**Tracked drill rig for coal mines**

**Who and why**
- For collieries and drilling contractors who drill gas drainage and water exploration holes from narrow headings.
- Two people should be able to drive it in, set it up and start drilling without building a platform.

**What it must do**
- Drill holes 75 to 130 mm wide and up to 120 m deep.
- Drill in any direction, including straight up and straight down.
- Drill level holes anywhere from 1.4 to 1.8 m above the floor.
- Turn the rods with 900 N·m at 90 r/min, and 1,800 N·m at stall.
- Push with 18 kN and pull with 25 kN; feed at 1.6 m/min.
- Travel at 2 km/h.

**Where it works**
- Headings 2.2 to 2.7 m high, wet and dirty, with gas in the air. No electric parts.
- It must pass an opening 1.0 m wide and 2.2 m high, and be no longer than 2.5 m on the move.
- Mass up to 2 t.

**What it connects to**
- Mine air, 0.4 to 0.63 MPa and up to 14 m³/min, at G1 1/2. Ratings hold at full pressure; it must still work at the lowest.
- The mine's flushing water hose, G3/8.
- The customers' rods: 42 mm, 1,100 mm long, M33 x 3 pin and box.

**Safety**
- One hand stop halts everything.
- Nothing may drop or run away when the air fails, with a full string in the hole.

**Business**
- 100 a year. A mid-priced machine: cost matters, but a breakdown underground costs more.
- We are a builder of welded and machined mining equipment. Jigs are affordable; press tools and moulds are not. Ordinary fitters assemble and repair it.

**Design reasoning**

**What the hole does to the machine**

The 25 kN pull sizes nearly everything. A 42 mm rod with a 28 mm bore and thicker ends weighs some 6.6 kg/m, so 120 m hanging free is about 8 kN, and the rest is for friction. Two tonnes on tracks can't hold 25 kN of level feed, so the rig has to brace itself between floor and roof.

I compare one post with two. Take a 140 x 130 tube, pinned at the turntable and at a 2.7 m roof. Two posts share the pull at 12.5 kN each, but the one that carries the tilting drive also takes the whole moment of the rod's offset, 25 kN x 394 mm. Its worst moment is 12.8 kN·m; over a section modulus of 69,100 mm³ that is 185 MPa. One post would see 280 MPa in a 355 MPa steel and would resist twist poorly. So there are two, 670 mm apart, with the drilling beam in a cradle between them. Each post is also the cylinder of its roof jack.

At 3 MPa the 130 mm bore, less the ram's weight, presses with 39 kN. In a 2.2 m heading, with the carriage at its top, the crown on the tilting drive's side must hold 14 kN sideways, 0.36 of that force, so each crown has four hardened spikes. A valve yields at 4 MPa, or 53 kN, when the roof settles.

**Air for the rods, oil for the rest**

Turning the rods takes 900 N·m x 9.4 rad/s = 8.5 kW. An air motor driving a pump driving an oil motor would lose much of that twice, so air turns the spindle directly. A two-rotor gear motor displaces 457 cm³ a turn: 0.457 l x 0.63 MPa / 2π = 46 N·m. Three spur stages, 49/13, 41/12 and 41/12, make 44:1, so 2,020 N·m before losses.

Feed, lift, jacks, swing and travel need force at low speed, and must hold still when let go. They get oil, from a 14 cm³ pump on a vane air motor: 28 l/min at 2,000 r/min. At 16 MPa the pump asks about 36 N·m before losses, and the motor gives 40. The pump is throttled during drilling, so that the spindle has its air.

**Aiming**

A worm slewing reducer under the turntable gives azimuth, and a second between carriage and cradle gives pitch, 93 degrees each way. In drilling the pitch worm only holds: 25 kN x 0.394 m = 9,850 N·m, against 38,700. Worms that lock themselves need no brake. The head's hoses can't turn for ever, so a swinging dog stops the table after exactly one turn.

Level holes at 1.4 m put the pitch axis at 1,006 mm, and steep holes down put it near 1,600, so that the beam clears the deck; with some reserve the lift runs 740 mm. A single-stage cylinder would be some 940 mm long when closed, and would reach about 2,150 mm with the carriage up, too near a 2.2 m roof. Two stages keep the top at 1,870. The cylinders are double-acting, because a string pulled down out of the roof lifts the carriage. The smallest ring area is 641 mm² a cylinder; with the holding valves at 25 MPa, two cylinders hold 32 kN, plus some 5 kN of weight.

**Feeding one rod at a time**

A 1,100 mm rod and its threads set the stroke: 1,205 mm. A feed cylinder of that stroke would be about 1.4 m closed and 2.6 m open, longer than the 2.05 m beam. I use a rack and a 14-tooth pinion of module 4. The 400 cm³ motor gives 865 N·m at 16 MPa; over the 28 mm pitch radius that is 30.9 kN, which leaves 25 after some 19% of friction. Push is relieved at 11.5 MPa.

The beam has two 50 x 40 x 5 box rails joined by a 12 mm web, and two shorter tubes under its middle. Its ways are milled after welding, so weld distortion doesn't reach the slide, which runs on bronze liners with shimmed bronze keepers. A hand gate in the rod guide takes the rod's flats and holds the string while the head unscrews.

**What 100 a year allows**

Plates are laser or plasma cut, tubes and bars sawn, and round pieces turned, mostly in S355. Seats that must line up are finished after welding: the sleeve bores, the carriage plates, the lift barrels. Only the air motor's body and the two gear cases are sand cast. Their shapes follow the shafts, and a pattern pays at this volume where a die wouldn't. Gears, shafts and rack are 42CrMo4 with induction-hardened teeth; the gearbox's wheels are pressed on hexagons, so its shafts need no keyways. Two tapered roller bearings take the spindle's thrust.

I buy track chains, travel drives, rollers, slewing reducers, oil motors, pump, valves and the seven-passage rotary union.

**Hoses**

Two DN25 air hoses and two oil hoses hang in a free loop from console to head. Jacks, lift and pitch are fed through the union in the turntable's middle. Suction and return run between the tracks, under the seat plate. The feed motor is joined to its holding valve by steel pipe, so no hose lies between them.

**Building and repairing it**

The chassis comes first, with idlers, rollers and drives; then the azimuth reducer, and the body with its tank and console. Jacks, carriages, pitch reducer and cradle are joined as a mast, stood in the turntable's sockets and lowered on. Lift cylinders and crowns follow. The head is built on the bench and run onto the beam from the rear, and the beam is bolted into the cradle last. Bowls and filter can come out through windows in the panel. Clamp screws take up the sleeves' wear, and thinner shims the keepers'.

**Check against the brief**

The model that follows doesn't yet have the feed brake, the rod's new place or a gate handle within reach, all named below; it can't be released until it has all three.

- *Opening 1.0 x 2.2 m:* met. 880 mm wide over the turned table and 1,935 high, with jacks in, lift down and the beam level along the tracks.
- *Length 2.5 m:* met at 2,156 mm, rod off, beam pointing to the console end and hose loop tied up.
- *Mass 2 t:* not shown; the estimate is 1.6 to 1.8 t, and the feed brake is still to come. Pieces, oil and hoses must be added up, and the rig weighed.
- *Headings 2.2 to 2.7 m:* met. The crowns reach from 1,935 to 3,035 mm.
- *Level holes at 1.4 to 1.8 m:* met, 1,262 to 2,002 mm; still met with the beam 93 mm further out, 1,355 to 2,095.
- *Any direction:* missed for steep holes. Straight down, the rod stands 394 mm from the pitch axis, and the deck's edge is at 422. With the widest bit and the carriage at its top, the steepest clear hole is about 85 degrees down. Straight up, or that steeply down, the beam needs a heading of about 2.6 m. To clear the deck straight down, the whole beam must sit further out in its cradle, by at least 422 + 65 - 394 = 93 mm; that would raise the loads on cradle, posts and crowns, which have to be worked out again for 25 kN x 487 mm. The stroke leaves little to take off the beam's length, so a question to the buyer: may such steep holes be kept to headings of 2.6 m and more? Along the tracks the body is in the way: over the console the widest bit clears only to about 49 degrees down, and over the tank to about 58, so steeper holes can go out only over the sides. That stays open until the buyer agrees to it or the body is lowered.
- *900 N·m at 90 r/min, 1,800 at stall:* calculated; to be tested. Stall leaves 11% for losses; these and the teeth's strength must be worked out first. The gear teeth are the weak spot: the second wheel is overhung and tilts under load, so its pinion's flanks are relieved by 0.05 mm.
- *18 kN push, 25 kN pull, 1.6 m/min:* calculated; friction and the crowns' grip to be tested. The feed takes 3.6 l/min. At 90% efficiency the pump needs nearly all of its motor's 40 N·m, so its losses must be worked out.
- *Lowest air pressure:* it works, with less. At 0.4 MPa stall torque falls to about 1,140 N·m, and pull to some 16 kN.
- *75 to 130 mm holes, 120 m deep:* to be tested. The rig carries a 65 mm pilot bit, and wider bits fit the same thread.
- *2 km/h:* not shown. At 37 r/min and 36:1, the pump's 28 l/min allows each travel motor 10.5 cm³, which at 16 MPa gives 960 N·m before losses, short of the drives' rated 1,000 and their peak of 1,300. Motors and pump must be matched, then tested on the rig's own oil supply.
- *One stop:* met by design, but for the head's creep, named next. The palm button vents the whole air supply, which stops head and pump.
- *Nothing drops:* met for jacks, lift, swing, pitch and tracks, by check and counterbalance valves, self-locking worms and spring brakes. Missed for the head on a steep beam: no braked motor fits under its cover, so it creeps by the feed motor's leakage. It is parked at the low end, and the gate takes the string. That doesn't help in mid-stroke, so the feed motor must get a spring-set brake, sized to hold head and full string. The feed's own oil pressure releases it, taken on the console's side of the holding valve; on the motor's side the load itself would keep the brake open. It costs a taller cover and a release line, both still to be laid out.
- *No electric parts:* met.
- *Wet, dirt and gas:* not shown; before release the seals must be tested, and sparks, hot surfaces and static assessed.
- *Air, water and rods:* met at the connections, G1 1/2, G3/8 and M33 x 3; the air used is to be tested.
- *Two people, no platform:* missed for holes straight up, where the hand gate is some 2.5 m above the floor. It needs a handle within reach; setting up is to be tried.
- *Cost:* not costed; to be priced before release.

design.py (build123d, millimetres) builds the pieces and their assembly, and ends with product, the parts list, where each made piece names the folder of its shop programs. Its other words: bodies: what moves as one, the first standing still; joins: how the copies of a body hold; joints: a tree, each at 0 in the pose drawn; stops: copies that meet at the end of a range; couples: gears, screws, belts and cables; followers: pushed along until they touch; springs: their two ends; cables: drawn only; order: each copy with the way it comes from, and how far; show: about six seconds of the product at work; pushed: stays until it is moved on; digs: goes into the ground; yearly: how many are made in a year; spec: the ratings, loads, sizes and flows of such a product; drives: what moves each axis; tools: tool points with their payload; tolerances: datums, sizes and fits that matter, by piece. Part 1 of 7:

FILE: design.py
"""Narrow twin-column pneumatic crawler drill rig. x runs along the tracks toward the oil tank, y across, z up."""

from functools import cache, partial
from math import acos, asin, atan2, cos, degrees, hypot, pi, radians, sin, sqrt, tan

from build123d import *


# ---------------------------------------------------------------- standard sizes
# Screws are of class 10.9 or 12.9 and go in with thread lock; pipe threads, the tank lid's screws and the joints of the head's cases take sealant
G18, G38, G12, G34, G1 = 9.73, 16.66, 20.96, 26.44, 33.25  # ISO 228 pipe threads G1/8, G3/8, G1/2, G3/4 and G1
PITCH = {5: 0.8, 6: 1, 8: 1.25, 10: 1.5, 12: 1.75, 16: 2, 20: 2.5, G18: 0.907, G38: 1.337, G12: 1.814, G34: 1.814, G1: 2.309}
TAP_DRILL = {5: 4.2, 6: 5, 8: 6.8, 10: 8.5, 12: 10.2, 16: 14, 20: 17.5, G18: 8.8, G38: 15.25, G34: 24.5, G1: 30.75}
CLEARANCE = {5: 5.5, 6: 6.6, 8: 9, 10: 11, 12: 13.5, 16: 17.5, 20: 22, G38: 17.5, G1: 34.5}
CAP_HEAD = {5: (8.5, 4), 6: (10, 5), 8: (13, 6), 10: (16, 8), 12: (18, 10), 16: (24, 14)}  # ISO 4762: head, key
HEX_HEAD = {8: (13, 5.3), 10: (16, 6.4), 12: (18, 7.5), 16: (24, 10), 20: (30, 12.5)}  # ISO 4017: across flats, height
BUTTON_HEAD = {6: (10.5, 3.3, 4), 8: (14, 4.4, 5), 10: (17.5, 5.5, 6)}  # ISO 7380: head, height, key
NUT_H = {12: (10.8, 14.4), 20: (18, 24)}  # ISO 7040: hexagon, overall
DOG_POINT = 8.5  # DIN 915 M12
PORT_FACE, BULKHEAD_STUD = {G18: 16, G38: 25}, {G38: 26, G1: 36}  # ISO 1179 spot faces; studs that take a wall, its nut and a hose's swivel nut
SUNK_HEAD, DRILL_POINT = 2.24, 118  # ISO 10642 head in diameters; angle
FINE, LEAD_IN = 1.5, 1  # pitch of the lift cylinders' threads; usual chamfer
EDGE_BREAK = 0.3  # on cut edges that a hand meets
MOTOR_PILOT, MOTOR_BOLTS = 82.55, 106.4  # SAE A flange of the orbital motors, the pump and its motor

# ---------------------------------------------------------------- tracks
LINK_PITCH, WRAP_LINKS, STRAIGHT_LINKS = 90, 10, 13
CHAIN_R = LINK_PITCH / 2 / sin(pi / WRAP_LINKS)
LINK_R, LINK_T, LINK_GAP, CHAIN_BUSH_D = 18, 12, 36, 22
SHOE_W, SHOE_L, SHOE_T, SHOE_RISE, GROUSER_H, GROUSER_W, GROUSER_STEP = 220, 84, 6, 20, 14, 12, 34
TRACK_Y, SPROCKET_X = 312, -615
IDLER_X = SPROCKET_X + STRAIGHT_LINKS * LINK_PITCH
AXLE_Z = CHAIN_R + SHOE_RISE + SHOE_T + GROUSER_H
SPROCKET_R, SPROCKET_T, SPROCKET_SEAT_R, SPROCKET_PCD = 154, 30, 11.5, 190
HUB_D, HUB_L, HUB_FLANGE_D, HUB_FLANGE_T = 160, 160, 216, 18
TRAVEL_D, TRAVEL_L, TRAVEL_FLANGE_D, TRAVEL_FLANGE_T, TRAVEL_PCD, TRAVEL_STUB_D = 130, 120, 200, 16, 170, 100
FRAME_W, FRAME_LOW, FRAME_TOP, OUTER_T, INNER_T = 140, 95, 280, 10, 12
FRAME_REAR, FRAME_NOSE, FRAME_NOSE_CUT, FRAME_TOP_X, MOTOR_BOSS_R = -490, 640, (110, 30), (-450, 400), 108
SPROCKET_SEAT = (FRAME_W - SPROCKET_T) / 2
ROLLER_D, ROLLER_FLANGE_D, ROLLER_LOBE_R, ROLLER_XS = 68, 78, 28, [-390 + 240 * k for k in range(4)]
ROLLER_Z = AXLE_Z - CHAIN_R + LINK_R + ROLLER_D / 2
TREAD_W, GUIDE_FLANGE_W, WHEEL_HUB_D, IDLER_D, IDLER_FLANGE_D = 85, 30, 56, 240.8, 264
SHAFT_D, ROLLER_W, IDLER_DISH, FACE_SEAL_GAP = 30, 110, (210, 80, 28), 0.2
YOKE_W, YOKE_ARM, YOKE_H, YOKE_BACK, YOKE_BACK_T, YOKE_NOSE = 138, 20.5, 50, 216, 30, 35
YOKE_GUIDE, YOKE_GUIDE_X, YOKE_PLAY, IDLER_SHIM = (15, 12, 200), 400, 0.5, (25, 35, 1.5)
IDLER_JOURNAL_D, YOKE_SLOT_W, IDLER_PIN, IDLER_PIN_Y = 25, 25.2, (8, 45), 58
BULKHEAD_H, SPRING_ARCH_D, RECOIL, SPRING_PRELOAD, SPRING_COILS = 120, 118, 25, 51, 10  # 18 kN of preload, twice the chain's greatest pull
SPRING_D, SPRING_WIRE, SPRING_L, TENSIONER_D, TENSIONER_SEAT, STOP_TUBE_D = 110, 22, 317, 60, (110, 12), 60
SPRING_RISE = 5  # the spring lies so far above the idler's axis, clear of the rollers' flanges
SKID, FRAME_BEVEL, DOUBLER, DOUBLER_Z = (90, 32, 220), 4, (160, 36, 8), 237
GUARD_STRIP, GUARD_SCREW_X, GUARD_SCREW_ZS = (45, 210, 8), -462, (110, 262)
COVER_Z, COVER_D, COVER_T, COVER_HOLE_D, COVER_PCD = 180, 92, 3, 56, 74
LASH_XS, LASH_Z, LASH_RING, LASH_CLIP = (-385, 385), 208, (62, 78, 12), (30, 36, 22)

# ---------------------------------------------------------------- centre frame
CROSS_TUBE, CROSS_X, CROSS_WINDOW = (120, 80, 6), 260, (134, 54, 16)
MAIN_HOSE_Y, MAIN_HOLE_D = 130, 48  # the suction and return hoses run between the tracks, under the seat plate and through both cross tubes
BULKHEAD_X = -CROSS_X - INNER_T / 2  # the track frames' bulkheads stand in line with the cross tubes
SEAT_X, SEAT_T, SEAT_Z, SEAT_WINDOW = (-600, 430), 20, 290, (200, 300, -440)
REGISTER, REGISTER_PLAY = 2, 0.2  # the azimuth reducer sits in a faced recess of the seat plate, and in one of the turntable
SEAT_HALF = TRACK_Y - FRAME_W / 2 - INNER_T
DECK_RIB_Y, DECK_RIB_T, DECK_RIB_XS, CONSOLE_RIB_END = 175, 25, (-420, 230), (33, 20)  # the ribs start at these x; the rear ones end so far round the arch, and so deep
TANK_BOLT_XS, CONSOLE_BOLT_XS = (345, 410), (-520, -440)

# ---------------------------------------------------------------- body
BODY_HALF, WALL, DECK_Z, DECK_T, DECK_HOLE_D = 426, 4, 407, 8, 370
INSIDE_HALF, DECK_UNDER = BODY_HALF - WALL, DECK_Z - DECK_T
TANK_X, TANK_LOW, TANK_TOP, TANK_R, TANK_TOP_T, FRONT_ARCH_X = (446, 1020), 175, 550, 70, 6, 585
CONSOLE_X, CONSOLE_LOW, CONSOLE_TOPS, SEAM_Z, REAR_ARCH_X = (-1070, -640), 200, (700, 800), 425, -660
FRONT_ARCH_R, REAR_ARCH_R = DECK_UNDER - TANK_LOW, DECK_UNDER - CONSOLE_LOW
ARCH_WINDOW_Y, ARCH_WINDOW_ANGLES, EDGE_TRIM = (-206, 25), (38, 74), (10, 2)
DECK_WINDOW, DECK_WINDOW_AT = (130, 110, 20), (-520, 85)  # the six deck hoses dive here to the rotary union
# Suction and return lie in the tank's deep part, on either side of a baffle and 100 under the lowest oil level
TANK_PORT_ANGLE, TANK_PORT_STUD, STRAINER, DIFFUSER, BAFFLE_TOP, BAFFLE_NOTCH = 72, 28, (G1, 64, 150), (G34, 66, 115), 360, (66, 25)
SUCTION_COCK, RETURN_CHECK, COCK_LEVER, HOSE_TAIL = (41, 76, 25), (32, 70, 19), (70, 20, 4, 42), 30  # across flats, length, bore; the lever's sizes and height
LID, LID_AT, LID_RIM, GASKET_T, GASKET_SQUEEZED = (490, 376), (755, 72), 30, 2, 1.7
LID_SCREW_ROWS, TANK_EDGE_R = (7, 6), 5
FILLER_X, FILLER_D, FILLER_H, FILLER_NECK, FILLER_PCD, FILLER_HOLE_D = 770, 132, 22, (104, 14), 84, 60
DRAIN_AT, GLASS_AT = (975, 0), (880, 470)
HOOD_SLOPE = degrees(atan2(CONSOLE_TOPS[1] - CONSOLE_TOPS[0], CONSOLE_X[1] - CONSOLE_X[0]))
HOOD_L, HOOD_R, HOOD_PLAY = hypot(CONSOLE_TOPS[1] - CONSOLE_TOPS[0], CONSOLE_X[1] - CONSOLE_X[0]), 5, 1
HAND_SLOT, HAND_SLOT_AT = (100, 28), (34, 260)
POST, POST_Z, HOOD_SCREW_ZS, HOOD_SCREW_IN = (60, 278, 8), 410, (445, 672), 42
SHELF, SHELF_Z, SHELF_SCREW_Z, SHELF_SCREW_YS = (80, 8, 800), 690, 664, [-375 + 150 * k for k in range(6)]
AIR_VALVE, AIR_VALVE_YS, AIR_VALVE_OUT, LEVER_L, KNOB_D = (70, 140, 65), (-140, 225), 48, 95, 32
AIR_VALVE_PORT, AIR_VALVE_PLUG = (45, 30, 20), (12, 17, 6)  # G1 ports: apart, height, depth; plug DIN 906 R1: length, key, its depth
DECK_PORT_YS, DECK_PORT_Z = [-360 + 70 * k for k in range(6)], 448
HEAD_PORTS = [(180, 560, G1), (255, 560, G1), (320, 540, G38), (370, 540, G38)]
BANK, BANK_AT, BANK_SECTIONS, BANK_STEP, BANK_ROWS = (400, 130, 110), (-55, 570), 7, 46, (-38, 38)
SPOOL_CAP, SPOOL_DEPTH, BANK_LEVER_L = (28, 30), 56, 240  # the spools stand upright, and their levers reach through the hood to a standing driller's hand
INLET, INLET_AT, INLET_NOSE, STOP_VALVE, STOP_AT = (110, 170, 90), (-290, 320), (48, 70), (90, 70, 45), (-345, 645)
OILER, OILER_AT, OILER_BOWL, GAUGE = (200, 70, 95), (255, 615), (70, 120), (63, 30)
GAUGE_ATS = [(BANK_AT[0] + side * 1.5 * BANK_STEP, 660) for side in (1, -1)]  # air, oil
FILTER, FILTER_AT, FILTER_CAN = (90, 50, 95), (-105, 420), (76, 120)
SERVICE_WINDOWS = [(OILER_AT[0], 495, 190, 150), (FILTER_AT[0], 315, 110, 150)]  # y, z, width, height: bowls and can come out through these
PUMP_AT, PUMP_RISE, PUMP_BRACKET_T, PUMP_FLANGE_D, PUMP_PCD, LOCK_WASHER = (-965, 190), 106, 20, 164, 142, (10.7, 16.6, 2.5)
VANE_MOTOR, BELL_L, BELL_D, BELL_FLANGE_T, BELL_SPIGOT_D, GEAR_PUMP, PUMP_SHAFT_D = (124, 200), 90, 128, 20, 100, (96, 80, 100), 19

# ---------------------------------------------------------------- slewing reducers
# housing radius, housing height, overall height, wheel radius, hub radius, bore radius, worm height, the worm's length to each side,
# then the bolts of housing and ring as (thread, circle, count, first angle), and a recess in the mounting face
TABLE_Z, TABLE_T, TABLE_R, TABLE_HALF = 470, 30, 440, 250
AZIMUTH_WORM_ANGLE, PITCH_WORM_TILT, WORM_D, WORM_CASE_D = 150, 30, 48, 90
AZIMUTH = dict(r=192, case_h=100, h=TABLE_Z - TABLE_T - SEAT_Z + 2 * REGISTER, wheel=178, hub=110, bore=90, worm_z=55, worm=(140, 70),
               foot=(16, 300, 8, 22.5 - AZIMUTH_WORM_ANGLE), ring=(20, 320, 6, 0), recess=None)
PITCHER = dict(r=172, case_h=104, h=113, wheel=133, hub=80, bore=60, worm_z=49, worm=(148, 110),
               foot=(12, 285, 16, PITCH_WORM_TILT), ring=(16, 220, 8, 22.5), recess=(212, 19))
ORBITAL, ORBITAL_FLANGE, ORBITAL_SHAFT = (86, 150), (132, 94, 14), (25, 50, 8)

# ---------------------------------------------------------------- turntable and roof jacks
TABLE_HOLES = [(-210 + 140 * k, side * 210) for k in range(4) for side in (-1, 1)]
UNION_D, UNION_H, UNION_FLANGE, UNION_PCD, UNION_LEVELS, UNION_RISER, UNION_FLAT = 104, 220, (160, 14), 132, (40, 75, 110, 145), 26, (30, 2.5)
UNION_CORE, UNION_FOOT, UNION_FOOT_Z, UNION_PORT_YS, UNION_PORT_ZS = (70, 190), (54, 92, 4), 198, (-30, 0, 30), (246, 214)
AZIMUTH_RANGE = (-90, 270)  # half a turn each way from where the hoses' inlets face the console
AZIMUTH_LUG, AZIMUTH_LUG_R, DOG, DOG_HUB_D, DOG_Y, DOG_BLOCK_ARM = (30, 28), 357, (30, 170, 20), 44, 240, 157.5
DOG_PIN, DOG_COLLAR, DOG_GROOVE, DOG_CLIP, DOG_PLAY = (22, 27), (32, 2), (21, 1.3), (28.3, 1.2), 0.5  # the groove is for a circlip DIN 471
DOG_SWING = degrees(asin((AZIMUTH_LUG[0] + DOG[0]) / 2 / (AZIMUTH_LUG_R - DOG_Y)))
COLUMN_X, COLUMN_D, COLUMN_BORE, RAM_D, RAM_BORE = 335, 140, 130, 120, 104
SOCKET_D, SOCKET_H, SOCKET_SCREW_Z, SOCKET_SCREW_ANGLES, JACK_PORT_ANGLE = 180, 62, 30, (30, 150, 210, 270, 330), 90
PLUG_H, PLUG_SPIGOT, PLUG_PORT_R, VALVE_WINDOW_D = 70, 14, 68.5, 30
WELD_BEVEL, WELD_ROOT = 55, 0.75  # single-bevel grooves for the tubes' butt welds, each backed by a spigot: angle and root face
JACK_VALVE, JACK_NIPPLE, PIPE, PIPE_Y, PIPE_JOG = (48, 50, 32), (19, 22, 13), (8, 1.5), 93, (60, 10, 40)  # jog: straight before it, angle, bend radius
COLUMN_TOP, COLUMN_LEAD_IN, GLAND_D, GLAND_FLANGE_T = 1785, 2, 160, 8
# the heights in the gland and its collar count from the column's top
GLAND_COLLAR, GLAND_LAP, GLAND_SEAT, GLAND_CONE, GLAND_THREAD, GLAND_PORT = (150, 20, 45), 8, (133.4, 24), (135.4, 28), (142, 31), (74, 11)
GLAND_NOSE, GLAND_O_RING = 16, (128.6, 18.5, 4)
GLAND_GROOVES = [(123, 20, 10), (130, 34, 6), (127, 46.5, 4)]  # guide band, rod seal, wiper: diameter, start, width
JACK_OUT, JACK_LEFT = 1060, 40
PISTON_Z = TABLE_Z + PLUG_H + JACK_OUT
STOP_SLEEVE, PISTON_BORE, PISTON_NECK, PISTON_SPIGOT = (121, 128, 50), 90, 22, 40
PISTON_H = COLUMN_TOP + GLAND_NOSE - JACK_LEFT - STOP_SLEEVE[2] - PISTON_Z
PISTON_GROOVES = [(127, 12, 20), (120, 42, 8), (120, 60, 8), (127, 78, 20)]  # guide band, two seals back to back, guide band
CROWN_Z, CROWN_D, CROWN_T, CROWN_PCD, COLLAR_D, COLLAR_H, SPIKE = 2935, 180, 32, 143, 162, 32, (30, 28)
RAM_NECK, RAM_TAPER, RAM_HEAD_BORE, RAM_HEAD_LAND = (100, 22), (114, 10), 80, 4  # the taper leads the gland's seals on
RAM_HEAD_H = RAM_HEAD_LAND + RAM_TAPER[1] + RAM_NECK[1]
RAM_Z = PISTON_Z + PISTON_H + PISTON_NECK
RAM_L = CROWN_Z - RAM_HEAD_H - RAM_Z

# ---------------------------------------------------------------- lift cylinders
# Two stages, double-acting, fed through the rod: oil lifts by the centre pipe, and pulls down by way of the gaps round that pipe and round the stage's liner
LIFT_Y, LIFT_UP, LIFT_DOWN = 173, 20, 720
BARREL_D, BARREL_BORE, BARREL_THREAD, BARREL_Z, BARREL_TOP = 75, 63, 68, 1345, 1838
STAGE_D, STAGE_BORE, STAGE_THREAD, STAGE_TOP_THREAD, STAGE_Z = 55, 47, 50, 54, 950
STAGE_LINER_D, STAGE_LINER_BORE, STAGE_LINER_SPIGOT, STAGE_LINER_PLAY, STAGE_LINER_CONE = 45, 40, 8, 0.5, (1.6, 3)
LIFT_ROD_D, LIFT_ROD_BORE, LIFT_ROD_THREAD, LIFT_ROD_END, OIL_HOLE_D = 28, 16, 24, 22, 3
CENTRE_PIPE_D, CENTRE_PIPE_BORE, PIPE_SEAT_L, PIPE_CONE, PIPE_GROOVE = 12, 7, 11, (1.5, 2.5), (9.6, 2.5, 2)
LIFT_FLANGE, THREAD_L, RELIEF_W, BARREL_GLAND_L, STAGE_GLAND_L = 12, 24, 4, 70, 50
SEAL_CONE, STAGE_CONES = (3, 5), [(2.4, 4.5), (1, 2)]  # lead-ins of 14 to 17 degrees for the seals: step in diameter, length
GLAND_RING = (THREAD_L + RELIEF_W + 8, 2.7, 1.5)  # groove for a 2 mm O-ring: start, width, depth
BACK_UP_W = 1.4  # each O-ring that seals to the outside has a back-up ring behind it, and the inner ones are of 90 Shore
LIFT_SEALS = [(5, 3, 4), (6, 20, 6)]  # wiper and rod seal: diameter over the rod, start, width
# the heights in each piston count from its skirt, which is its stop; the seals' grooves (diameter, start, width) are those of ISO 7425-1
STAGE_PISTON_L, STAGE_SKIRT, STAGE_SEAT, STAGE_LINER_SEAT, STAGE_LINER_RING_Z, STAGE_PISTON_GROOVE = 91, (61, 62), 54, 80, 68, (55.5, 76, 3.2)
ROD_PISTON_L, ROD_SKIRT, ROD_SEAT, ROD_PISTON_GROOVE = 42, (35, 9), 27, (32.5, 30, 3.2)
LIFT_FOOT, LIFT_FOOT_FLANGE, LIFT_FOOT_PCD, FOOT_SEAT, FOOT_RING_Z = (70, 68), (110, 10), 90, 34, 61
LIFT_PORT_R, LIFT_PORT_ZS, LIFT_VALVE, LIFT_NIPPLE = 32, (15, 55), (44, 66, 34), (19, 16, 13)
STAGE_PISTON_Z, ROD_PISTON_Z = BARREL_Z + BARREL_GLAND_L, STAGE_Z + STAGE_GLAND_L + LIFT_UP
STAGE_LINER_Z, LIFT_ROD_Z = STAGE_Z + STAGE_GLAND_L - STAGE_LINER_SPIGOT, TABLE_Z + FOOT_SEAT
STAGE_L, LIFT_ROD_L = STAGE_PISTON_Z + STAGE_SEAT - STAGE_Z, ROD_PISTON_Z + ROD_SEAT - LIFT_ROD_Z
STAGE_LINER_L, CENTRE_PIPE_L = STAGE_PISTON_Z + STAGE_LINER_SEAT - STAGE_LINER_PLAY - STAGE_LINER_Z, LIFT_ROD_L + 2 * PIPE_SEAT_L - 1
STAGE_TRAVEL = LIFT_DOWN - (STAGE_Z - LIFT_FLANGE - TABLE_Z - LIFT_FOOT[1])
BARREL_CAP_SPIGOT = BARREL_TOP - STAGE_PISTON_Z - STAGE_PISTON_L - STAGE_TRAVEL

# ---------------------------------------------------------------- carriage
PIVOT_Z, SLEEVE_D, SLEEVE_H, SLEEVE_BORE, SLEEVE_SLIT = 1588, 168, 250, 142, 6
SLEEVE_BUSH_D, SLEEVE_BUSH_L, SLEEVE_BUSH_FLANGE, SLEEVE_WIPER, NIPPLE_IN, NIPPLE_ANGLES = 150, 45, 8, (147, 2, 4), 22, (45, 135)
CLAMP_LUG, CLAMP_Y, HEEL_Y, CLAMP_STEP = (40, 180, 20), 96, 112, 37.5
CLAMP_ZS, HEEL_ZS = [CLAMP_STEP * k for k in (-2, 0, 2)], [CLAMP_STEP * k for k in (-1, 1)]
PLATE_X, PLATE_T, PLATE_R, PLATE_BORE = 225, 22, 165, 70
PITCH_DOWEL, PITCH_DOWEL_ANGLE, PITCH_LIMIT, PITCH_STOP, PITCH_STOP_R = (20, 40), 56, 93, (30, 25, 25), 123  # the beam swings just past upright each way
PLATE_BOLT_ANGLES = [0, 90, 270] + [180 + 22.5 * k for k in range(-2, 3)]
TRUNNION_PCD, TRUNNION_ANGLES = 184, [side + 20 * k for side in (0, 180) for k in range(-2, 3)]
RIB_W, RIB_T, RIB_REACH, RIB_ZS = 130, 12, 45, (-60, 60)
FORK_T, FORK_Y, FORK_H, FORK_NOTCH, FORK_SCREW = 12, (72, 138), 240, (34, 106), (120, 88)
FORK_GAP, LUG_PLAY = 76, 0.4  # the barrel's lugs go in between the welded and painted forks, and the screws draw the forks' tabs up
LUG_W, LUG_H, LUG_Y = FORK_GAP - LUG_PLAY, 50, (104, 152)
TRUNNION_D, TRUNNION_FLANGE, TIE_BORE, TIE_HALF, TIE_BOLT_X, TRUNNION_SPIGOT = 100, (PITCHER["recess"][0] - 0.1, 18), 80, 100, 65, 60
TRUNNION_PILOT, TIE_FLOAT, TIE_HOLE_D = 6, 2, 12.5  # the tie is bolted where the columns have set the carriages

# ---------------------------------------------------------------- cradle and beam: x across, s along it to the rear, h above the pitch axis
BEAM_X, BEAM_ANGLE, BEAM_HALF, BEAM_S, BELLY_S = -40, 49, 140, (-1095, 955), (-520, 340)
RAIL, RAIL_H, WAY, WEB_T, FRONT_PLATE_T, REAR_PLATE_T = (50, 40, 5), 186, (60, 10), 12, 12, 15
WAY_STOCK, WAY_RELIEF = (65, 12), 2  # top, inner edge and the lip's underside are milled after welding; the guide stands on the bar as rolled
RAIL_PLUG_L, TUBE_BOSS, CRADLE_SHIM_T = 30, (22, 28), 1
RAIL_X, WAY_H, BELLY_H = BEAM_HALF - RAIL[0] / 2, RAIL_H + RAIL[1], RAIL_H - RAIL[1]
WAY_TOP, GUIDE_H, BEAM_L = WAY_H + WAY[1], WAY_H + WAY_STOCK[1], BEAM_S[1] - BEAM_S[0]
WEB_WINDOW, WEB_WINDOW_X, WEB_STEP, REAR_PLATE_H = (80, 85), 32, 135, 78
ACCESS_D, ACCESS_S = 20, -272.5  # a key reaches each keeper screw here as the head passes
CHEEK_T, CHEEK_HALF, CHEEK_TOP, CHEEK_RS, SADDLE_T = 12, 195, 225, (182, 150), 12
STRIP, SIDE_BOLT_H, SIDE_BOLT_SS, SADDLE_BOLT_S = (46, 6), RAIL_H + RAIL[1] / 2, (-165, 0, 165), 160
FAR_CHEEK_X = -BEAM_HALF - CRADLE_SHIM_T - CHEEK_T
FAR_BEARING, FAR_BEARING_FLANGE, FAR_BEARING_PCD, FAR_BEARING_BORE, FAR_SEAT_D = (116, 19), (164, 10), 140, TRUNNION_D + 0.2, 116.1
RACK, RACK_S, RACK_MODULE, RACK_BACKLASH, RACK_DOWEL_SS = (40, 45), (-838, 953), 4, 0.5, (-700, 800)
RACK_SCREW_SS = [RACK_S[0] + 40 + 215 * k for k in range(9)]
ROD_H = 394
GUIDE_S, GUIDE_T, GUIDE_PLATE_S, GUIDE_GAP, GUIDE_R, GUIDE_FOOT, GUIDE_DRUM = (-1095, -850), 12, -1072, 30, 92, 210, (150, 10)
GUIDE_BUSH, GUIDE_BUSH_FLANGE, GUIDE_BUSH_PCD, GUIDE_BLOCK, GUIDE_SCREW_SS = (44, 72), (112, 16), 92, (120, 60, 5, 195), (-1035, -885)
ROD, ROD_FLATS, BIT, ROD_THREAD, ROD_PIN_L = (42, 1100), (32, 40, 76), (65, 55), (33, 3), 40  # flats: across, from and to behind the pin's shoulder; one size of rod, with no thinner starter
GATE, GATE_X, GATE_PLAY, GATE_TRAVEL, GATE_HOLE_D, GATE_GRIP = (80, 25), (-180, 62), (0.6, 1), 36, 50, (32, 48, 12)
PLUNGER, PLUNGER_NOSE, GATE_NOTCH = (43, 3), 5.5, 4

# ---------------------------------------------------------------- slide and feed
FEED_OUT, FEED_BACK, SLIDE_HALF, SLIDE_T = 675, 530, 148, 20
SLIDE_S, SLIDE_TAIL_S, SLIDE_TAIL_X = (GUIDE_S[1] + FEED_OUT, BEAM_S[1] - FEED_BACK), 300, 104
LINER, LINER_SS, LINER_SCREWS, LINER_WEAR, LINER_GREASE = (50, 10, 100), (-120, 245), 50, 2.5, (4, 40)  # grease hole: size and place
SLIDE_H = WAY_TOP + LINER[1]
SLIDE_TOP = SLIDE_H + SLIDE_T
KEEPER_X, KEEPER_H, KEEPER_L, KEEPER_PLAY, KEEPER_SCREW_SS = (59.5, 79.85, 89.5), 25, 580, 0.15, [-145 + 90 * k for k in range(7)]
KEEPER_HOLE_D, KEEPER_SHIM_T = 12, 1  # wear is taken up sideways in the holes, and upward by a thinner shim
FEED_X, FEED_S, FEED_BORE, FEED_MOTOR, FEED_PORT = 9, 364, MOTOR_PILOT + 0.15, (104, 221, 102, 14), (32, 183)  # a motor of the OMS 400 class; its ports: apart, above the flange
FEED_BANJO, FEED_PIPE, FEED_PIPE_NUT, FEED_PIPE_IN = (28, 20, 5), (12, 1.5), (22, 16), 30  # the banjo's eye, its height and its bolt's head
FEED_VALVE, FEED_VALVE_X, FEED_VALVE_SCREW, FEED_VALVE_PORT = (70, 60, 56), 97, (-4, 20), (17, 15, 42)  # from its middle: the screws' x and s; the ports' x, and their heights
FEED_SPLINE, SPLINE_PLAY = (6, 28, 34, 7), (0.04, 0.15)  # ISO 14: splines, inner and outer diameter, width; play at the centring bore and at the flanks
FEED_PINION_W, PINION_WASHER = 44, (40, 5)
HOOD_X, HOOD_S, HOOD_H, HOOD_WALL, HOOD_BEND_R = (-135, 90), (301, 424), 223, 3, 8
STANDOFF_D, STANDOFF_ATS = 16, [(-100, 402), (78, 324)]
PEDESTAL, PEDESTAL_S = (120, 40, 86), -120

# ---------------------------------------------------------------- head: x across, y up, z forward along the spindle
# gears: module, teeth, profile shift, pressure angle
FEED_PINION, ROTOR, PINION_1, WHEEL_1 = (RACK_MODULE, 14, 0.5, 20), (6, 14, 0.1, 20), (2, 13, 0.3, 20), (2, 49, -0.3, 20)
PINION_2, WHEEL_2, PINION_3, WHEEL_3 = (2.5, 12, 0.2, 25), (2.5, 41, -0.2, 25), (4, 12, 0.2, 25), (4, 41, -0.2, 25)
BACKLASH, HEX_GRIP = 0.2, 0.02
LEAD_RELIEF = 0.05  # each flank of the first shaft's teeth falls back so far toward the front, to meet the overhung second wheel as it tilts under load
HEXES = (12, 22, 24, 41)  # across flats, from the rotor to the spindle
STAGE_1_Z, STAGE_2_Z, STAGE_3_Z = (-117.5, -101.5), (-100, -61), (-37, 19)
PINION_RECESS, FINAL_RECESS = (17, 4.2), (60, 6)  # for their circlips
COUPLING_Z, COUPLING_D, COUPLING_FLATS, SOCKET_PLAY, SOCKET_CORNER = (208, 308), 66, (60, 32), 0.25, 4.5
# the spindle's nose, from the coupling's rear face: hexagon (flats, end), groove and collar (diameter, end), spigot, and its O-ring's groove
DRIVE_HEX, LOCK_GROOVE, LOCK_COLLAR, WATER_SPIGOT, SPIGOT_GROOVE = (41, 26), (32, 35), (40.5, 41.5), (34, 55), (29.2, 47, 4)
CAP_Z, CAP_D, CAP_FLANGE, CAP_PCD, WATER_Z, WATER_BORE, WEEP_Z = (134.5, 204), 90, (140, 12), 110, 178, 12, 157
CAP_GROOVES = [(58, 141, 6), (58, 163, 6), (60, 172, 12), (58, 188, 6)]  # oil seal, water seal, water ring, water seal
NOSE_Z, NOSE_D, NOSE_FLANGE, NOSE_PILOT, NOSE_PCD, NOSE_ANGLES = (22, 140), 130, (180, 16), 100, 156, [30 + 60 * k for k in range(6)]
TAPER, TAPER_ZS, SPINDLE_COLLAR_D = (50, 90, 22), (31, 112), 62  # 30210
NOSE_SEAL, NOSE_SEAL_Z, NOSE_GREASE = (50, 62, 5), 23, (4, 34)  # the nose is a grease chamber between two seals; its grease way: size and radius
SMALL_BEARING, LARGE_BEARING = (20, 47, 14), (30, 62, 16)  # NUP204, NJ206
LARGE_LIP_D, SECOND_END_PLAY = 41.2, 0.3  # the lip of an NJ206's inner ring; the second shaft floats so far between its two
TAIL_END_PLAY, TAIL_L = 0.5, 16  # a third NJ206 carries the spindle behind its wheel; its lip stands clear, so the tapered bearings take all the thrust
CASE_HOLE_D, OIL_WAY_AT = 20, (0, -60)
FRONT_CASE_Z, FRONT_WALL, CASE_FLANGE_T, MID_CASE_Z, MID_WALL = (-39, 46), 24, 18, (-119, -39), 20
CASE_PAD, MOTOR_SIDE_HOLES = (140, 128), [(-55, -152), (-85, -175)]  # the pad's width and height; y and z
MOTOR_PLATE_T, MOTOR_Z, MOTOR_X, MOTOR_Y, MOTOR_CORNER = 20, (-279, -139), (-140, 150), (SLIDE_TOP - ROD_H, 88), 12
ROTOR_MID, ROTOR_SPAN, ROTOR_BORE = (-14, -18), 85.2, 97.5
GALLERY_W, GALLERY_YS, AIR_PORTS, PORT_POCKET_D, WAIST = 20, (54, -84), [(122, 54), (122, -25)], 32, (44, 42)
EXHAUST, ROTOR_SEAL, ROTOR_SHIM, SPINDLE_SHIM = (56, 50), (28, 4), (20.1, 28, 0.15), (70, 89.9, 0.5)
VENT_AT, OIL_PLUG_AT = (39, -90), (27, -105)  # x and z on the pad; angle and z: filled to this plug with the beam 30 degrees down (1.9 l), every pair of gears dips at every pitch
DRAFT, CAST_R, CASE_WALL, DRUM_R, BOSS_R, BLEND_R, DOWEL_D = 1.5, 3, 10, 103, 16, 10, 10
DOWEL_TIGHT, DOWEL_SLIP, BEARING_GRIP, TAPER_GRIP = 9.98, 10.07, 0.012, 0.02
CASE_SCREWS, CASE_DOWELS = [(78, 80), (-2, 111), (-127, 71), (-88, -74), (34, -108), (92, -62)], [(-36, -106), (110, 16)]
MOTOR_SCREWS, MOTOR_DOWELS = [(-124, 8), (-124, -112), (-85, 72), (136, 12), (136, -112), (-64, -112)], [(-122, -58), (96, -8)]
FOOT_SCREWS = [(x, s) for x in (-95, -45, 122) for s in (165, 245)]


# ================================================================ sketches and features
def outline(*corners):
    """A flat face through (x, y) corners; a third number rounds that corner."""
    face = Face(Wire.make_polygon([c[:2] for c in corners]))
    for x, y, radius in (c for c in corners if len(c) > 2):
        face = face.fillet_2d(radius, [face.vertices().sort_by_distance((x, y, 0))[0]])
    return face if face.normal_at().Z > 0 else -face


def section(*corners):
    """Half the section of a round piece through (diameter, z) corners; a third number chamfers that corner."""
    points, path = [Vector(c[0] / 2, 0, c[1]) for c in corners], []
    for k, (corner, point) in enumerate(zip(corners, points)):
        near = points[k - 1], points[(k + 1) % len(points)]
        path += [point + (other - point).normalized() * corner[2] for other in near] if len(corner) > 2 else [point]
    return Face(Wire.make_polygon(path))


def grooves(diameter, rows):
    """The corners of square grooves (diameter, start, width) in a round face, z rising."""
    return [c for d, z, w in rows for c in ((diameter, z), (d, z), (d, z + w), (diameter, z + w))]


def between(a, to_a, b, to_b):
    """The point at these distances from a and b, to the left of the way from a to b."""
    way, apart = atan2(b[1] - a[1], b[0] - a[0]), hypot(b[0] - a[0], b[1] - a[1])
    angle = way + acos((to_a**2 + apart**2 - to_b**2) / (2 * to_a * apart))
    return a[0] + to_a * cos(angle), a[1] + to_a * sin(angle)


def lobed(lobes, grow=0.0):
    """One outline round circles (x, y, radius) that follow each other anticlockwise, blended from each to the next."""
    blends = [Vector(between(b, b[2] + BLEND_R, a, a[2] + BLEND_R)) for a, b in zip(lobes, lobes[1:] + lobes[:1])]
    edges = []
    for k, (x, y, r) in enumerate(lobes):
        centre, following, blend = Vector(x, y), Vector(lobes[(k + 1) % len(lobes)][:2]), blends[k]
        start, end = (centre + (b - centre).normalized() * (r + grow) for b in (blends[k - 1], blend))
        edges.append(Edge.make_tangent_arc(start, Vector(0, 0, 1).cross(start - centre), end))
        edges.append(Edge.make_tangent_arc(end, Vector(0, 0, 1).cross(end - centre), blend + (following - blend).normalized() * (BLEND_R - grow)))
    return Face(Wire(edges))


def polar(diameter, angles):
    return [(diameter / 2 * cos(radians(a)), diameter / 2 * sin(radians(a))) for a in angles]


def circle_of(diameter, count, first=0.0):
    return polar(diameter, [first + 360 * k / count for k in range(count)])


def at(origin, z_dir=(0, 0, 1), x_dir=None):
    """A place with its z axis along z_dir."""
    return Plane(origin, x_dir or ((1, 0, 0) if abs(z_dir[0]) < 1e-6 else (0, 0, 1) if abs(z_dir[2]) < 1e-6 else (0, 1, 0)), z_dir).location


def up(points, z):
    return [at((x, y, z)) for x, y in points]


def down(points, z):
    return [at((x, y, z), (0, 0, -1)) for x, y in points]


def radial(diameter, angles, z):
    return [at((x, y, z), (x, y, 0)) for x, y in polar(diameter, angles)]


def point_of(d):
    return d / 2 / tan(radians(DRILL_POINT / 2))


class Cut(BasePartObject):
    """A round cut down from each current location, by its section."""

    def __init__(self, *corners):
        super().__init__(Solid.revolve(section(*corners), 360, Axis.Z), mode=Mode.SUBTRACT)


class Through(Cut):
    def __init__(self, d, depth):
        super().__init__((0, 3), (d, 3), (d, -depth), (0, -depth))


class Threaded(Through):
    """A thread right through."""


class Reamed(Through):
    """A fit right through."""


class Drilled(Cut):
    def __init__(self, d, depth):
        super().__init__((0, 3), (d, 3), (d, -depth), (0, -depth - point_of(d)))


class BlindReamed(Drilled):
    """A fit in a blind hole."""


class Tapped(Cut):
    """A blind thread, drilled three pitches deeper, or to the depth given."""

    def __init__(self, d, depth, drilled=None):
        core, end = TAP_DRILL[d], drilled or depth + round(3 * PITCH[d])
        super().__init__((0, 3), (d, 3), (d, -depth), (core, -depth), (core, -end), (0, -end - point_of(core)))


class Sunk(Cut):
    """A clearance hole for an ISO 10642 screw whose head lies 'under' below the face."""

    def __init__(self, d, depth, under=0.0):
        mouth, hole = SUNK_HEAD * d + 2 * under, CLEARANCE[d]
        super().__init__((0, 0), (mouth, 0), (hole, (hole - mouth) / 2), (hole, -depth), (0, -depth))


class Pocket(Cut):
    """A bearing's seat, with a lead-in; its floor clears the inner ring."""

    def __init__(self, bearing, depth=None, clear=1):
        _, d, width = bearing
        depth = depth or width
        super().__init__((0, 3), (d + 1, 3), (d + 1, 0), (d, -0.5), (d, -depth), (d - 10, -depth), (d - 10, -depth - clear), (0, -depth - clear))


class Round(BasePartObject):
    """A cylinder from z0 to z1 at each current location."""

    def __init__(self, d, z0, z1, mode=Mode.ADD):
        super().__init__(Solid.make_cylinder(d / 2, z1 - z0, Plane.XY.offset(z0)), mode=mode)


class Block(BasePartObject):
    """A box, centred in x and y, from z0 to z1 at each current location."""

    def __init__(self, w, h, z0, z1, mode=Mode.ADD):
        super().__init__(Solid.make_box(w, h, z1 - z0, Plane((-w / 2, -h / 2, z0))), mode=mode)


def cut_edges(part, thickness):
    """Where the two faces of a sheet or plate meet its cut rim and windows; these edges are dressed by hand on the flat blank."""
    skins = [face for face in part.faces() if 2 * face.area > thickness * sum(edge.length for edge in face.edges())]
    edges = [edge for face in skins for wire in face.wires() if wire.length > 20 * thickness for edge in wire.edges()]
    return [edge for edge in edges if sum(edge.is_same(other) for other in edges) == 1]


def hexagon(flats, z):
    """A hexagon at height z, its corners on the x axis."""
    return outline(*circle_of(flats / cos(pi / 6), 6)).moved(Pos(0, 0, z))


def tip_d(gear):
    module, teeth, shift, _ = gear
    return module * (teeth + 2 + 2 * shift)


def gear_face(gear, z, relief=0.0):
    """Involute teeth with the roots that a hob leaves; one tooth lies on the x axis. relief: taken off each flank."""
    module, teeth, shift, pressure_angle = gear
    alpha, pitch_r, tip_r, nose = radians(pressure_angle), module * teeth / 2, tip_d(gear) / 2, 0.2 * module
    root_r = pitch_r - (1.25 - shift) * module
    flank = lambda h: module * (pi / 4 + shift * tan(alpha)) - BACKLASH / 4 - relief / cos(alpha) + (pitch_r - h) * tan(alpha)
    corner = flank(root_r + nose) + nose / cos(alpha)
    hob = [(corner - nose * sin(a), root_r + nose - nose * cos(a)) for a in ((pi / 2 - alpha) * k / 10 for k in range(11))]
    hob += [(flank(h), h) for h in (root_r + nose + (tip_r - root_r) * k / 200 for k in range(200))]

    def half_tooth(r):
        return min((side + run) / pitch_r - atan2(run, h) for side, h in hob if h <= r for run in (sqrt(r * r - h * h), -sqrt(r * r - h * h)))

    points = [(r, half_tooth(r)) for r in (root_r + (tip_r - root_r) * (k / 11) ** 2 for k in range(12))]
    spot = lambda r, a: Vector(r * cos(a), r * sin(a), z)
    edges = []
    for k in range(teeth):
        mid, step = 2 * pi * k / teeth, 2 * pi / teeth
        rise, fall = ([spot(r, mid + way * half) for r, half in points] for way in (-1, 1))
        edges += [Edge.make_spline(rise), Edge.make_three_point_arc(rise[-1], spot(tip_r, mid), fall[-1]), Edge.make_spline(fall[::-1]),
                  Edge.make_three_point_arc(fall[0], spot(root_r, mid + step / 2), spot(root_r, mid + step - points[0][1]))]
    return Face(Wire(edges))


# ================================================================ standard parts
@cache
def cap_screw(d, length):
    head, key = CAP_HEAD[d]
    with BuildPart() as screw:
        revolve(section((0, -length), (d, -length, 0.6), (d, 0), (head, 0), (head, d, d / 10), (0, d)), Axis.Z)
        extrude(hexagon(key, d), -0.55 * d, mode=Mode.SUBTRACT)
    return screw.part


@cache
def hex_bolt(d, length):
    flats, height = HEX_HEAD[d]
    with BuildPart() as bolt:
        extrude(hexagon(flats, 0), height)
        revolve(section((0, -length), (d, -length, 0.6), (d, 0), (0, 0)), Axis.Z)
    return bolt.part


@cache
def sunk_screw(d, length):
    head = SUNK_HEAD * d
    with BuildPart() as screw:
        revolve(section((0, -length), (d, -length, 0.6), (d, (d - head) / 2), (head, 0), (0, 0)), Axis.Z)
        extrude(hexagon(round(d * 0.64), 0), -0.44 * d, mode=Mode.SUBTRACT)
    return screw.part


@cache
def button_screw(d, length):
    head, height, key = BUTTON_HEAD[d]
    with BuildPart() as screw:
        revolve(section((0, -length), (d, -length, 0.6), (d, 0), (head, 0), (head, 0.5), (0.8 * head, 0.7 * height), (0.5 * head, height), (0, height)), Axis.Z)
        extrude(hexagon(key, height), -0.6 * height, mode=Mode.SUBTRACT)
    return screw.part


@cache
def lock_nut(d):
    flats, (body, height) = HEX_HEAD[d][0], NUT_H[d]
    with BuildPart() as part:
        extrude(hexagon(flats, 0), body)
        revolve(section((0, body), (0.94 * flats, body), (0.8 * flats, height), (0, height)), Axis.Z)
        Round(d, 0, height, Mode.SUBTRACT)
    return part.part


@cache
def pin(d, length):
    # A dowel; also a spring pin, which is a slit tube
    with BuildPart() as part:
        revolve(section((0, 0), (d, 0, d / 10), (d, length, d / 10), (0, length)), Axis.Z)
    return part.part


@cache
def ring(bore, outside, width):
    """A seal, guide band, circlip or bearing ring, as fitted."""
    with BuildPart() as part:
        revolve(section((bore, 0), (outside, 0), (outside, width), (bore, width)), Axis.Z)
    return part.part


def race(bearing, play):
    """Where the rings part: the balls or rollers go with the outer ring, and run between the inner ring's lips."""
    bore, outside, width = bearing
    lip, track = bore + 0.36 * (outside - bore) + 2 * play, bore + 0.24 * (outside - bore) + 2 * play
    return [(lip, 0), *grooves(lip, [(track, 0.2 * width + play, 0.6 * width - 2 * play)]), (lip, width)]


@cache
def inner_ring(bearing):
    with BuildPart() as part:
        revolve(section(*race(bearing, 0), (bearing[0], bearing[2]), (bearing[0], 0)), Axis.Z)
    return part.part


def separable_inner_ring(bearing, lip):
    """Of an NJ bearing: it has one lip, at z = 0, and its other end leads into the rollers."""
    bore, _, width = bearing
    track, start = race(bearing, 0)[2]
    with BuildPart() as part:
        revolve(section((bore, 0, 0.5), (lip, 0, 0.5), (lip, start), (track, start), (track, width, LEAD_IN), (bore, width)), Axis.Z)
    return part.part


@cache
def outer_ring(bearing):
    bore, outside, width = bearing
    first, *middle, last = race(bearing, 0.04)
    lip = outside - 0.32 * (outside - bore)
    with BuildPart() as part:
        revolve(section((first[0], 0.5), *middle, (last[0], width - 0.5), (lip, width - 0.5), (lip, width), (outside, width), (outside, 0), (lip, 0), (lip, 0.5)), Axis.Z)
    return part.part


def taper_ring(cup):
    """The cone with its rollers, or the cup, of a tapered roller bearing; the cone's back is at z = 0."""
    bore, outside, width = TAPER
    wide, narrow, back = outside - 6, outside - 15, 5
    cone = [(bore, 0), (bore + 14, 0), (wide, back), (narrow, width - 1), (bore + 8, width - 2), (bore, width - 2)]
    with BuildPart() as part:
        revolve(section(*([(wide + 0.06, back), (outside, back), (outside, width), (narrow + 0.06, width), (narrow + 0.06, width - 1)] if cup else cone)), Axis.Z)
    return part.part


@cache
def lip_seal(bore, outside, width):
    """A U-ring for this room, its lips drawn free; they face +z."""
    depth, top = outside - bore, width
    spread = 0.08 * depth
    with BuildPart() as part:
        revolve(section((bore + 0.2, 0), (outside - 0.2, 0), (outside + spread, 0.8 * top), (outside - 0.25 * depth, top), (bore + depth / 2, 0.55 * top),
                        (bore + 0.25 * depth, top), (bore - spread, 0.8 * top)), Axis.Z)
    return part.part


def shaft_seal(bore, seat, width):
    """Its rubber-covered case is pressed into the seat; its lip is drawn free, and faces +z."""
    d, inner = seat + 0.2, seat - 3
    with BuildPart() as part:
        revolve(section((bore + 1.5, 0), (d, 0, 0.3), (d, width, 0.5), (inner, width), (inner, 1.5), (bore + 4, 1.5), (bore + 3, width - 0.5), (bore + 1, width - 0.5), (bore - 0.8, width - 1.5)), Axis.Z)
    return part.part


def piston_seal(bore, groove):
    """A compact seal for both ways, drawn free: its crown stands proud of the bore."""
    d, _, width = groove
    with BuildPart() as part:
        revolve(section((d, 0.1), (bore - 0.6, 0.1), (bore + 0.8, width / 2), (bore - 0.6, width - 0.1), (d, width - 0.1)), Axis.Z)
    return part.part


def o_ring(bore, cord):
    with BuildPart() as part:
        Torus((bore + cord) / 2, cord / 2)
    return part.part


FITTINGS = {G18: (14, 8, 5, 22), G38: (24, 12, 10, 46), G1: (41, 18, 25, 72)}  # across flats, stud, bore, length with the ferrule


@cache
def fitting(thread, stud=None):
    """A straight hose end with its crimped ferrule."""
    flats, usual, bore, length = FITTINGS[thread]
    with BuildPart() as part:
        extrude(hexagon(flats, 0), 0.3 * length)
        Round(thread, -(stud or usual), 0)
        Round(0.7 * flats, 0, length / 2)
        Round(flats + 2, 0.42 * length, length)
        Round(bore, -(stud or usual), length, Mode.SUBTRACT)
    return part.part


@cache
def bulkhead_nut(thread):
    flats, stud = FITTINGS[thread][:2]
    with BuildPart() as part:
        extrude(hexagon(flats, 0), stud - WALL - 1)
        Round(thread, 0, stud, Mode.SUBTRACT)
    return part.part

@cache
def set_screw(d, length):
    with BuildPart() as screw:
        revolve(section((0, 0), (d, 0, 1.2), (d, length), (0, length)), Axis.Z)
        extrude(hexagon(d / 2, length), -0.6 * d, mode=Mode.SUBTRACT)
    return screw.part


@cache
def dog_screw(d, length):
    """DIN 915; its origin is the middle of its top face."""
    with BuildPart() as screw:
        revolve(section((0, -length), (DOG_POINT, -length, 0.3), (DOG_POINT, d / 2 - length), (d, d / 2 - length, 0.6), (d, 0), (0, 0)), Axis.Z)
        extrude(hexagon(d / 2, 0), -0.5 * d, mode=Mode.SUBTRACT)
    return screw.part


@cache
def elbow(thread, stud):
    """A swivel elbow; its hose leaves along x."""
    flats, _, bore, length = FITTINGS[thread]
    with BuildPart() as part:
        extrude(hexagon(flats, 0), 0.4 * flats)
        Round(thread, -stud, 0)
        Round(0.9 * flats, 0, 1.5 * flats)
        with Locations(at((0, 0, flats), (1, 0, 0))):
            Round(0.8 * flats, 0, 0.7 * length)
            Round(bore, 0, 0.7 * length, Mode.SUBTRACT)
        Round(bore, -stud, flats + 0.6 * bore, Mode.SUBTRACT)
    return part.part


@cache
def grease_nipple(d, stud):
    """DIN 71412, with a taper thread."""
    with BuildPart() as part:
        extrude(hexagon(d + 1, 0), 3)
        revolve(section((2, -stud), (d, -stud, 0.5), (d, 0), (5, 0), (5, 6), (6.5, 7.5), (6.5, 9), (4.5, 10.5), (2, 10.5)), Axis.Z)
    return part.part


@cache
def grommet(width, height, radius, thick):
    """Edge trim round a window with rounded corners, in a wall that stands on z = 0."""
    lap, wall = EDGE_TRIM
    with BuildPart() as trim:
        for z in (-wall, thick):
            with BuildSketch(Plane.XY.offset(z)):
                RectangleRounded(width + lap, height + lap, radius + lap / 2)
            extrude(amount=wall)
        with BuildSketch():
            RectangleRounded(width, height, radius)
        extrude(amount=thick)
        with BuildSketch(Plane.XY.offset(-wall)):
            RectangleRounded(width - 2 * wall, height - 2 * wall, radius - wall)
        extrude(amount=thick + 2 * wall, mode=Mode.SUBTRACT)
    return trim.part


def round_grommet(d, thick):
    lap, wall = EDGE_TRIM
    with BuildPart() as part:
        revolve(section((d - 2 * wall, -wall), (d + lap, -wall), *grooves(d + lap, [(d, 0, thick)]), (d + lap, thick + wall), (d - 2 * wall, thick + wall)), Axis.Z)
    return part.part


def make_exhaust_valve():
    d, length = EXHAUST
    with BuildPart() as valve:
        extrude(hexagon(46, 0), 14)
        revolve(section((0, 14), (d, 14, 2), (d, length, 2), (0, length)), Axis.Z)
        Round(G1, -18, 0)
        Round(FITTINGS[G1][2], -18, length, Mode.SUBTRACT)
        Round(G1, length - 22, length, Mode.SUBTRACT)
    return valve.part


def make_water_coupling():
    with BuildPart() as part:
        extrude(hexagon(24, 0), 9)
        revolve(section((0, -8), (G38, -8), (G38, 9), (26, 9), (26, 26, 3), (0, 26)), Axis.Z)
        Round(8, -8, 20, Mode.SUBTRACT)
    return part.part


# ================================================================ tracks and chassis
def chain_pins():
    """The chain's pins (x, z), once round."""
    half = WRAP_LINKS // 2
    top = [(SPROCKET_X + k * LINK_PITCH, AXLE_Z + CHAIN_R) for k in range(STRAIGHT_LINKS)]
    front = [(IDLER_X + x, AXLE_Z + z) for x, z in polar(2 * CHAIN_R, [90 - 180 * k / half for k in range(half)])]
    return top + front + [(SPROCKET_X + IDLER_X - x, 2 * AXLE_Z - z) for x, z in top + front]


def track_link(inside):
    with BuildPart() as link:
        for side in (-1, 1):
            with BuildSketch(Plane.XY.offset(side * inside)):
                with Locations((LINK_PITCH / 2, 0)):
                    SlotCenterToCenter(LINK_PITCH, 2 * LINK_R)
                    Rectangle(LINK_PITCH / 2, SHOE_RISE, align=(Align.CENTER, Align.MIN))
            extrude(amount=side * LINK_T)
        Round(CHAIN_BUSH_D, -LINK_GAP / 2 - 2 * LINK_T - 2, LINK_GAP / 2 + 2 * LINK_T + 2)
        mid, sole, ribs = LINK_PITCH / 2, SHOE_RISE + SHOE_T, []
        for x in (mid + GROUSER_STEP, mid, mid - GROUSER_STEP):
            ribs += [(x + GROUSER_W / 2, sole), (x + GROUSER_W / 4, sole + GROUSER_H), (x - GROUSER_W / 4, sole + GROUSER_H), (x - GROUSER_W / 2, sole)]
        rear, front = mid - SHOE_L / 2, mid + SHOE_L / 2
        extrude(outline((rear, SHOE_RISE), (front, SHOE_RISE), (front, sole), *ribs, (rear, sole)), SHOE_W / 2, both=True)
    return link.part


def make_track():
    pins, links = chain_pins(), (track_link(LINK_GAP / 2), track_link(LINK_GAP / 2 + LINK_T))
    with BuildPart() as track:
        add([Pos(x, z) * Rot(0, 0, degrees(atan2(nz - z, nx - x))) * links[k % 2] for k, ((x, z), (nx, nz)) in enumerate(zip(pins, pins[1:] + pins[:1]))])
    return track.part


def make_sprocket():
    """Half-pitch teeth: the chain's bushes lie in every second gap."""
    flank, root_play = 55, 0.12
    with BuildPart() as sprocket:
        with BuildSketch():
            Circle(SPROCKET_R)
            x, y, reach = -SPROCKET_SEAT_R * cos(radians(flank)), SPROCKET_SEAT_R * sin(radians(flank)), 2 * SPROCKET_SEAT_R
            mouth = (x + reach * sin(radians(flank)), y + reach * cos(radians(flank)))
            with PolarLocations(CHAIN_R + SPROCKET_SEAT_R - CHAIN_BUSH_D / 2 - root_play, 2 * WRAP_LINKS, 90):
                add(outline((-SPROCKET_SEAT_R / cos(radians(flank)), 0, SPROCKET_SEAT_R), (mouth[0], -mouth[1]), mouth), mode=Mode.SUBTRACT)
            Circle(HUB_D / 2 + 1, mode=Mode.SUBTRACT)
        extrude(amount=SPROCKET_T)
        with Locations(up(circle_of(SPROCKET_PCD, 8), SPROCKET_T)):
            Through(CLEARANCE[12], SPROCKET_T)
    return sprocket.part


def make_travel_motor():
    with BuildPart() as motor:
        revolve(section((0, -TRAVEL_L), (TRAVEL_D, -TRAVEL_L, 8), (TRAVEL_D, 0), (TRAVEL_FLANGE_D, 0), (TRAVEL_FLANGE_D, TRAVEL_FLANGE_T),
                        (TRAVEL_STUB_D, TRAVEL_FLANGE_T), (TRAVEL_STUB_D, HUB_L - 20), (0, HUB_L - 20)), Axis.Z)
        with Locations(up(circle_of(TRAVEL_PCD, 8), TRAVEL_FLANGE_T)):
            Through(12, TRAVEL_FLANGE_T)
    return motor.part


def make_travel_hub():
    back, flange = TRAVEL_FLANGE_T + 0.2, SPROCKET_SEAT - HUB_FLANGE_T
    with BuildPart() as hub:
        revolve(section((TRAVEL_STUB_D + 0.1, back), (HUB_D, back), (HUB_D, flange), (HUB_FLANGE_D, flange), (HUB_FLANGE_D, SPROCKET_SEAT), (HUB_D, SPROCKET_SEAT),
                        (HUB_D, HUB_L, 6), (0, HUB_L), (0, HUB_L - 19.8), (TRAVEL_STUB_D + 0.1, HUB_L - 19.8)), Axis.Z)
        with Locations(up(circle_of(SPROCKET_PCD, 8), SPROCKET_SEAT)):
            Through(12, HUB_FLANGE_T)
    return hub.part


def frame_side(rear):
    """The outline that both plates of a track frame share, with a lobe at each roller."""
    cut_x, cut_z = FRAME_NOSE_CUT
    with BuildSketch() as side:
        add(outline((rear, FRAME_LOW, 10), (FRAME_NOSE - cut_x, FRAME_LOW, 80), (FRAME_NOSE, FRAME_LOW + cut_z, 20), (FRAME_NOSE, FRAME_TOP - cut_z, 20),
                    (FRAME_NOSE - cut_x, FRAME_TOP, 80), (rear, FRAME_TOP, 10)))
        with Locations([(x, ROLLER_Z) for x in ROLLER_XS]):
            Circle(ROLLER_LOBE_R)
            Circle(CLEARANCE[12] / 2, mode=Mode.SUBTRACT)
    return side.sketch
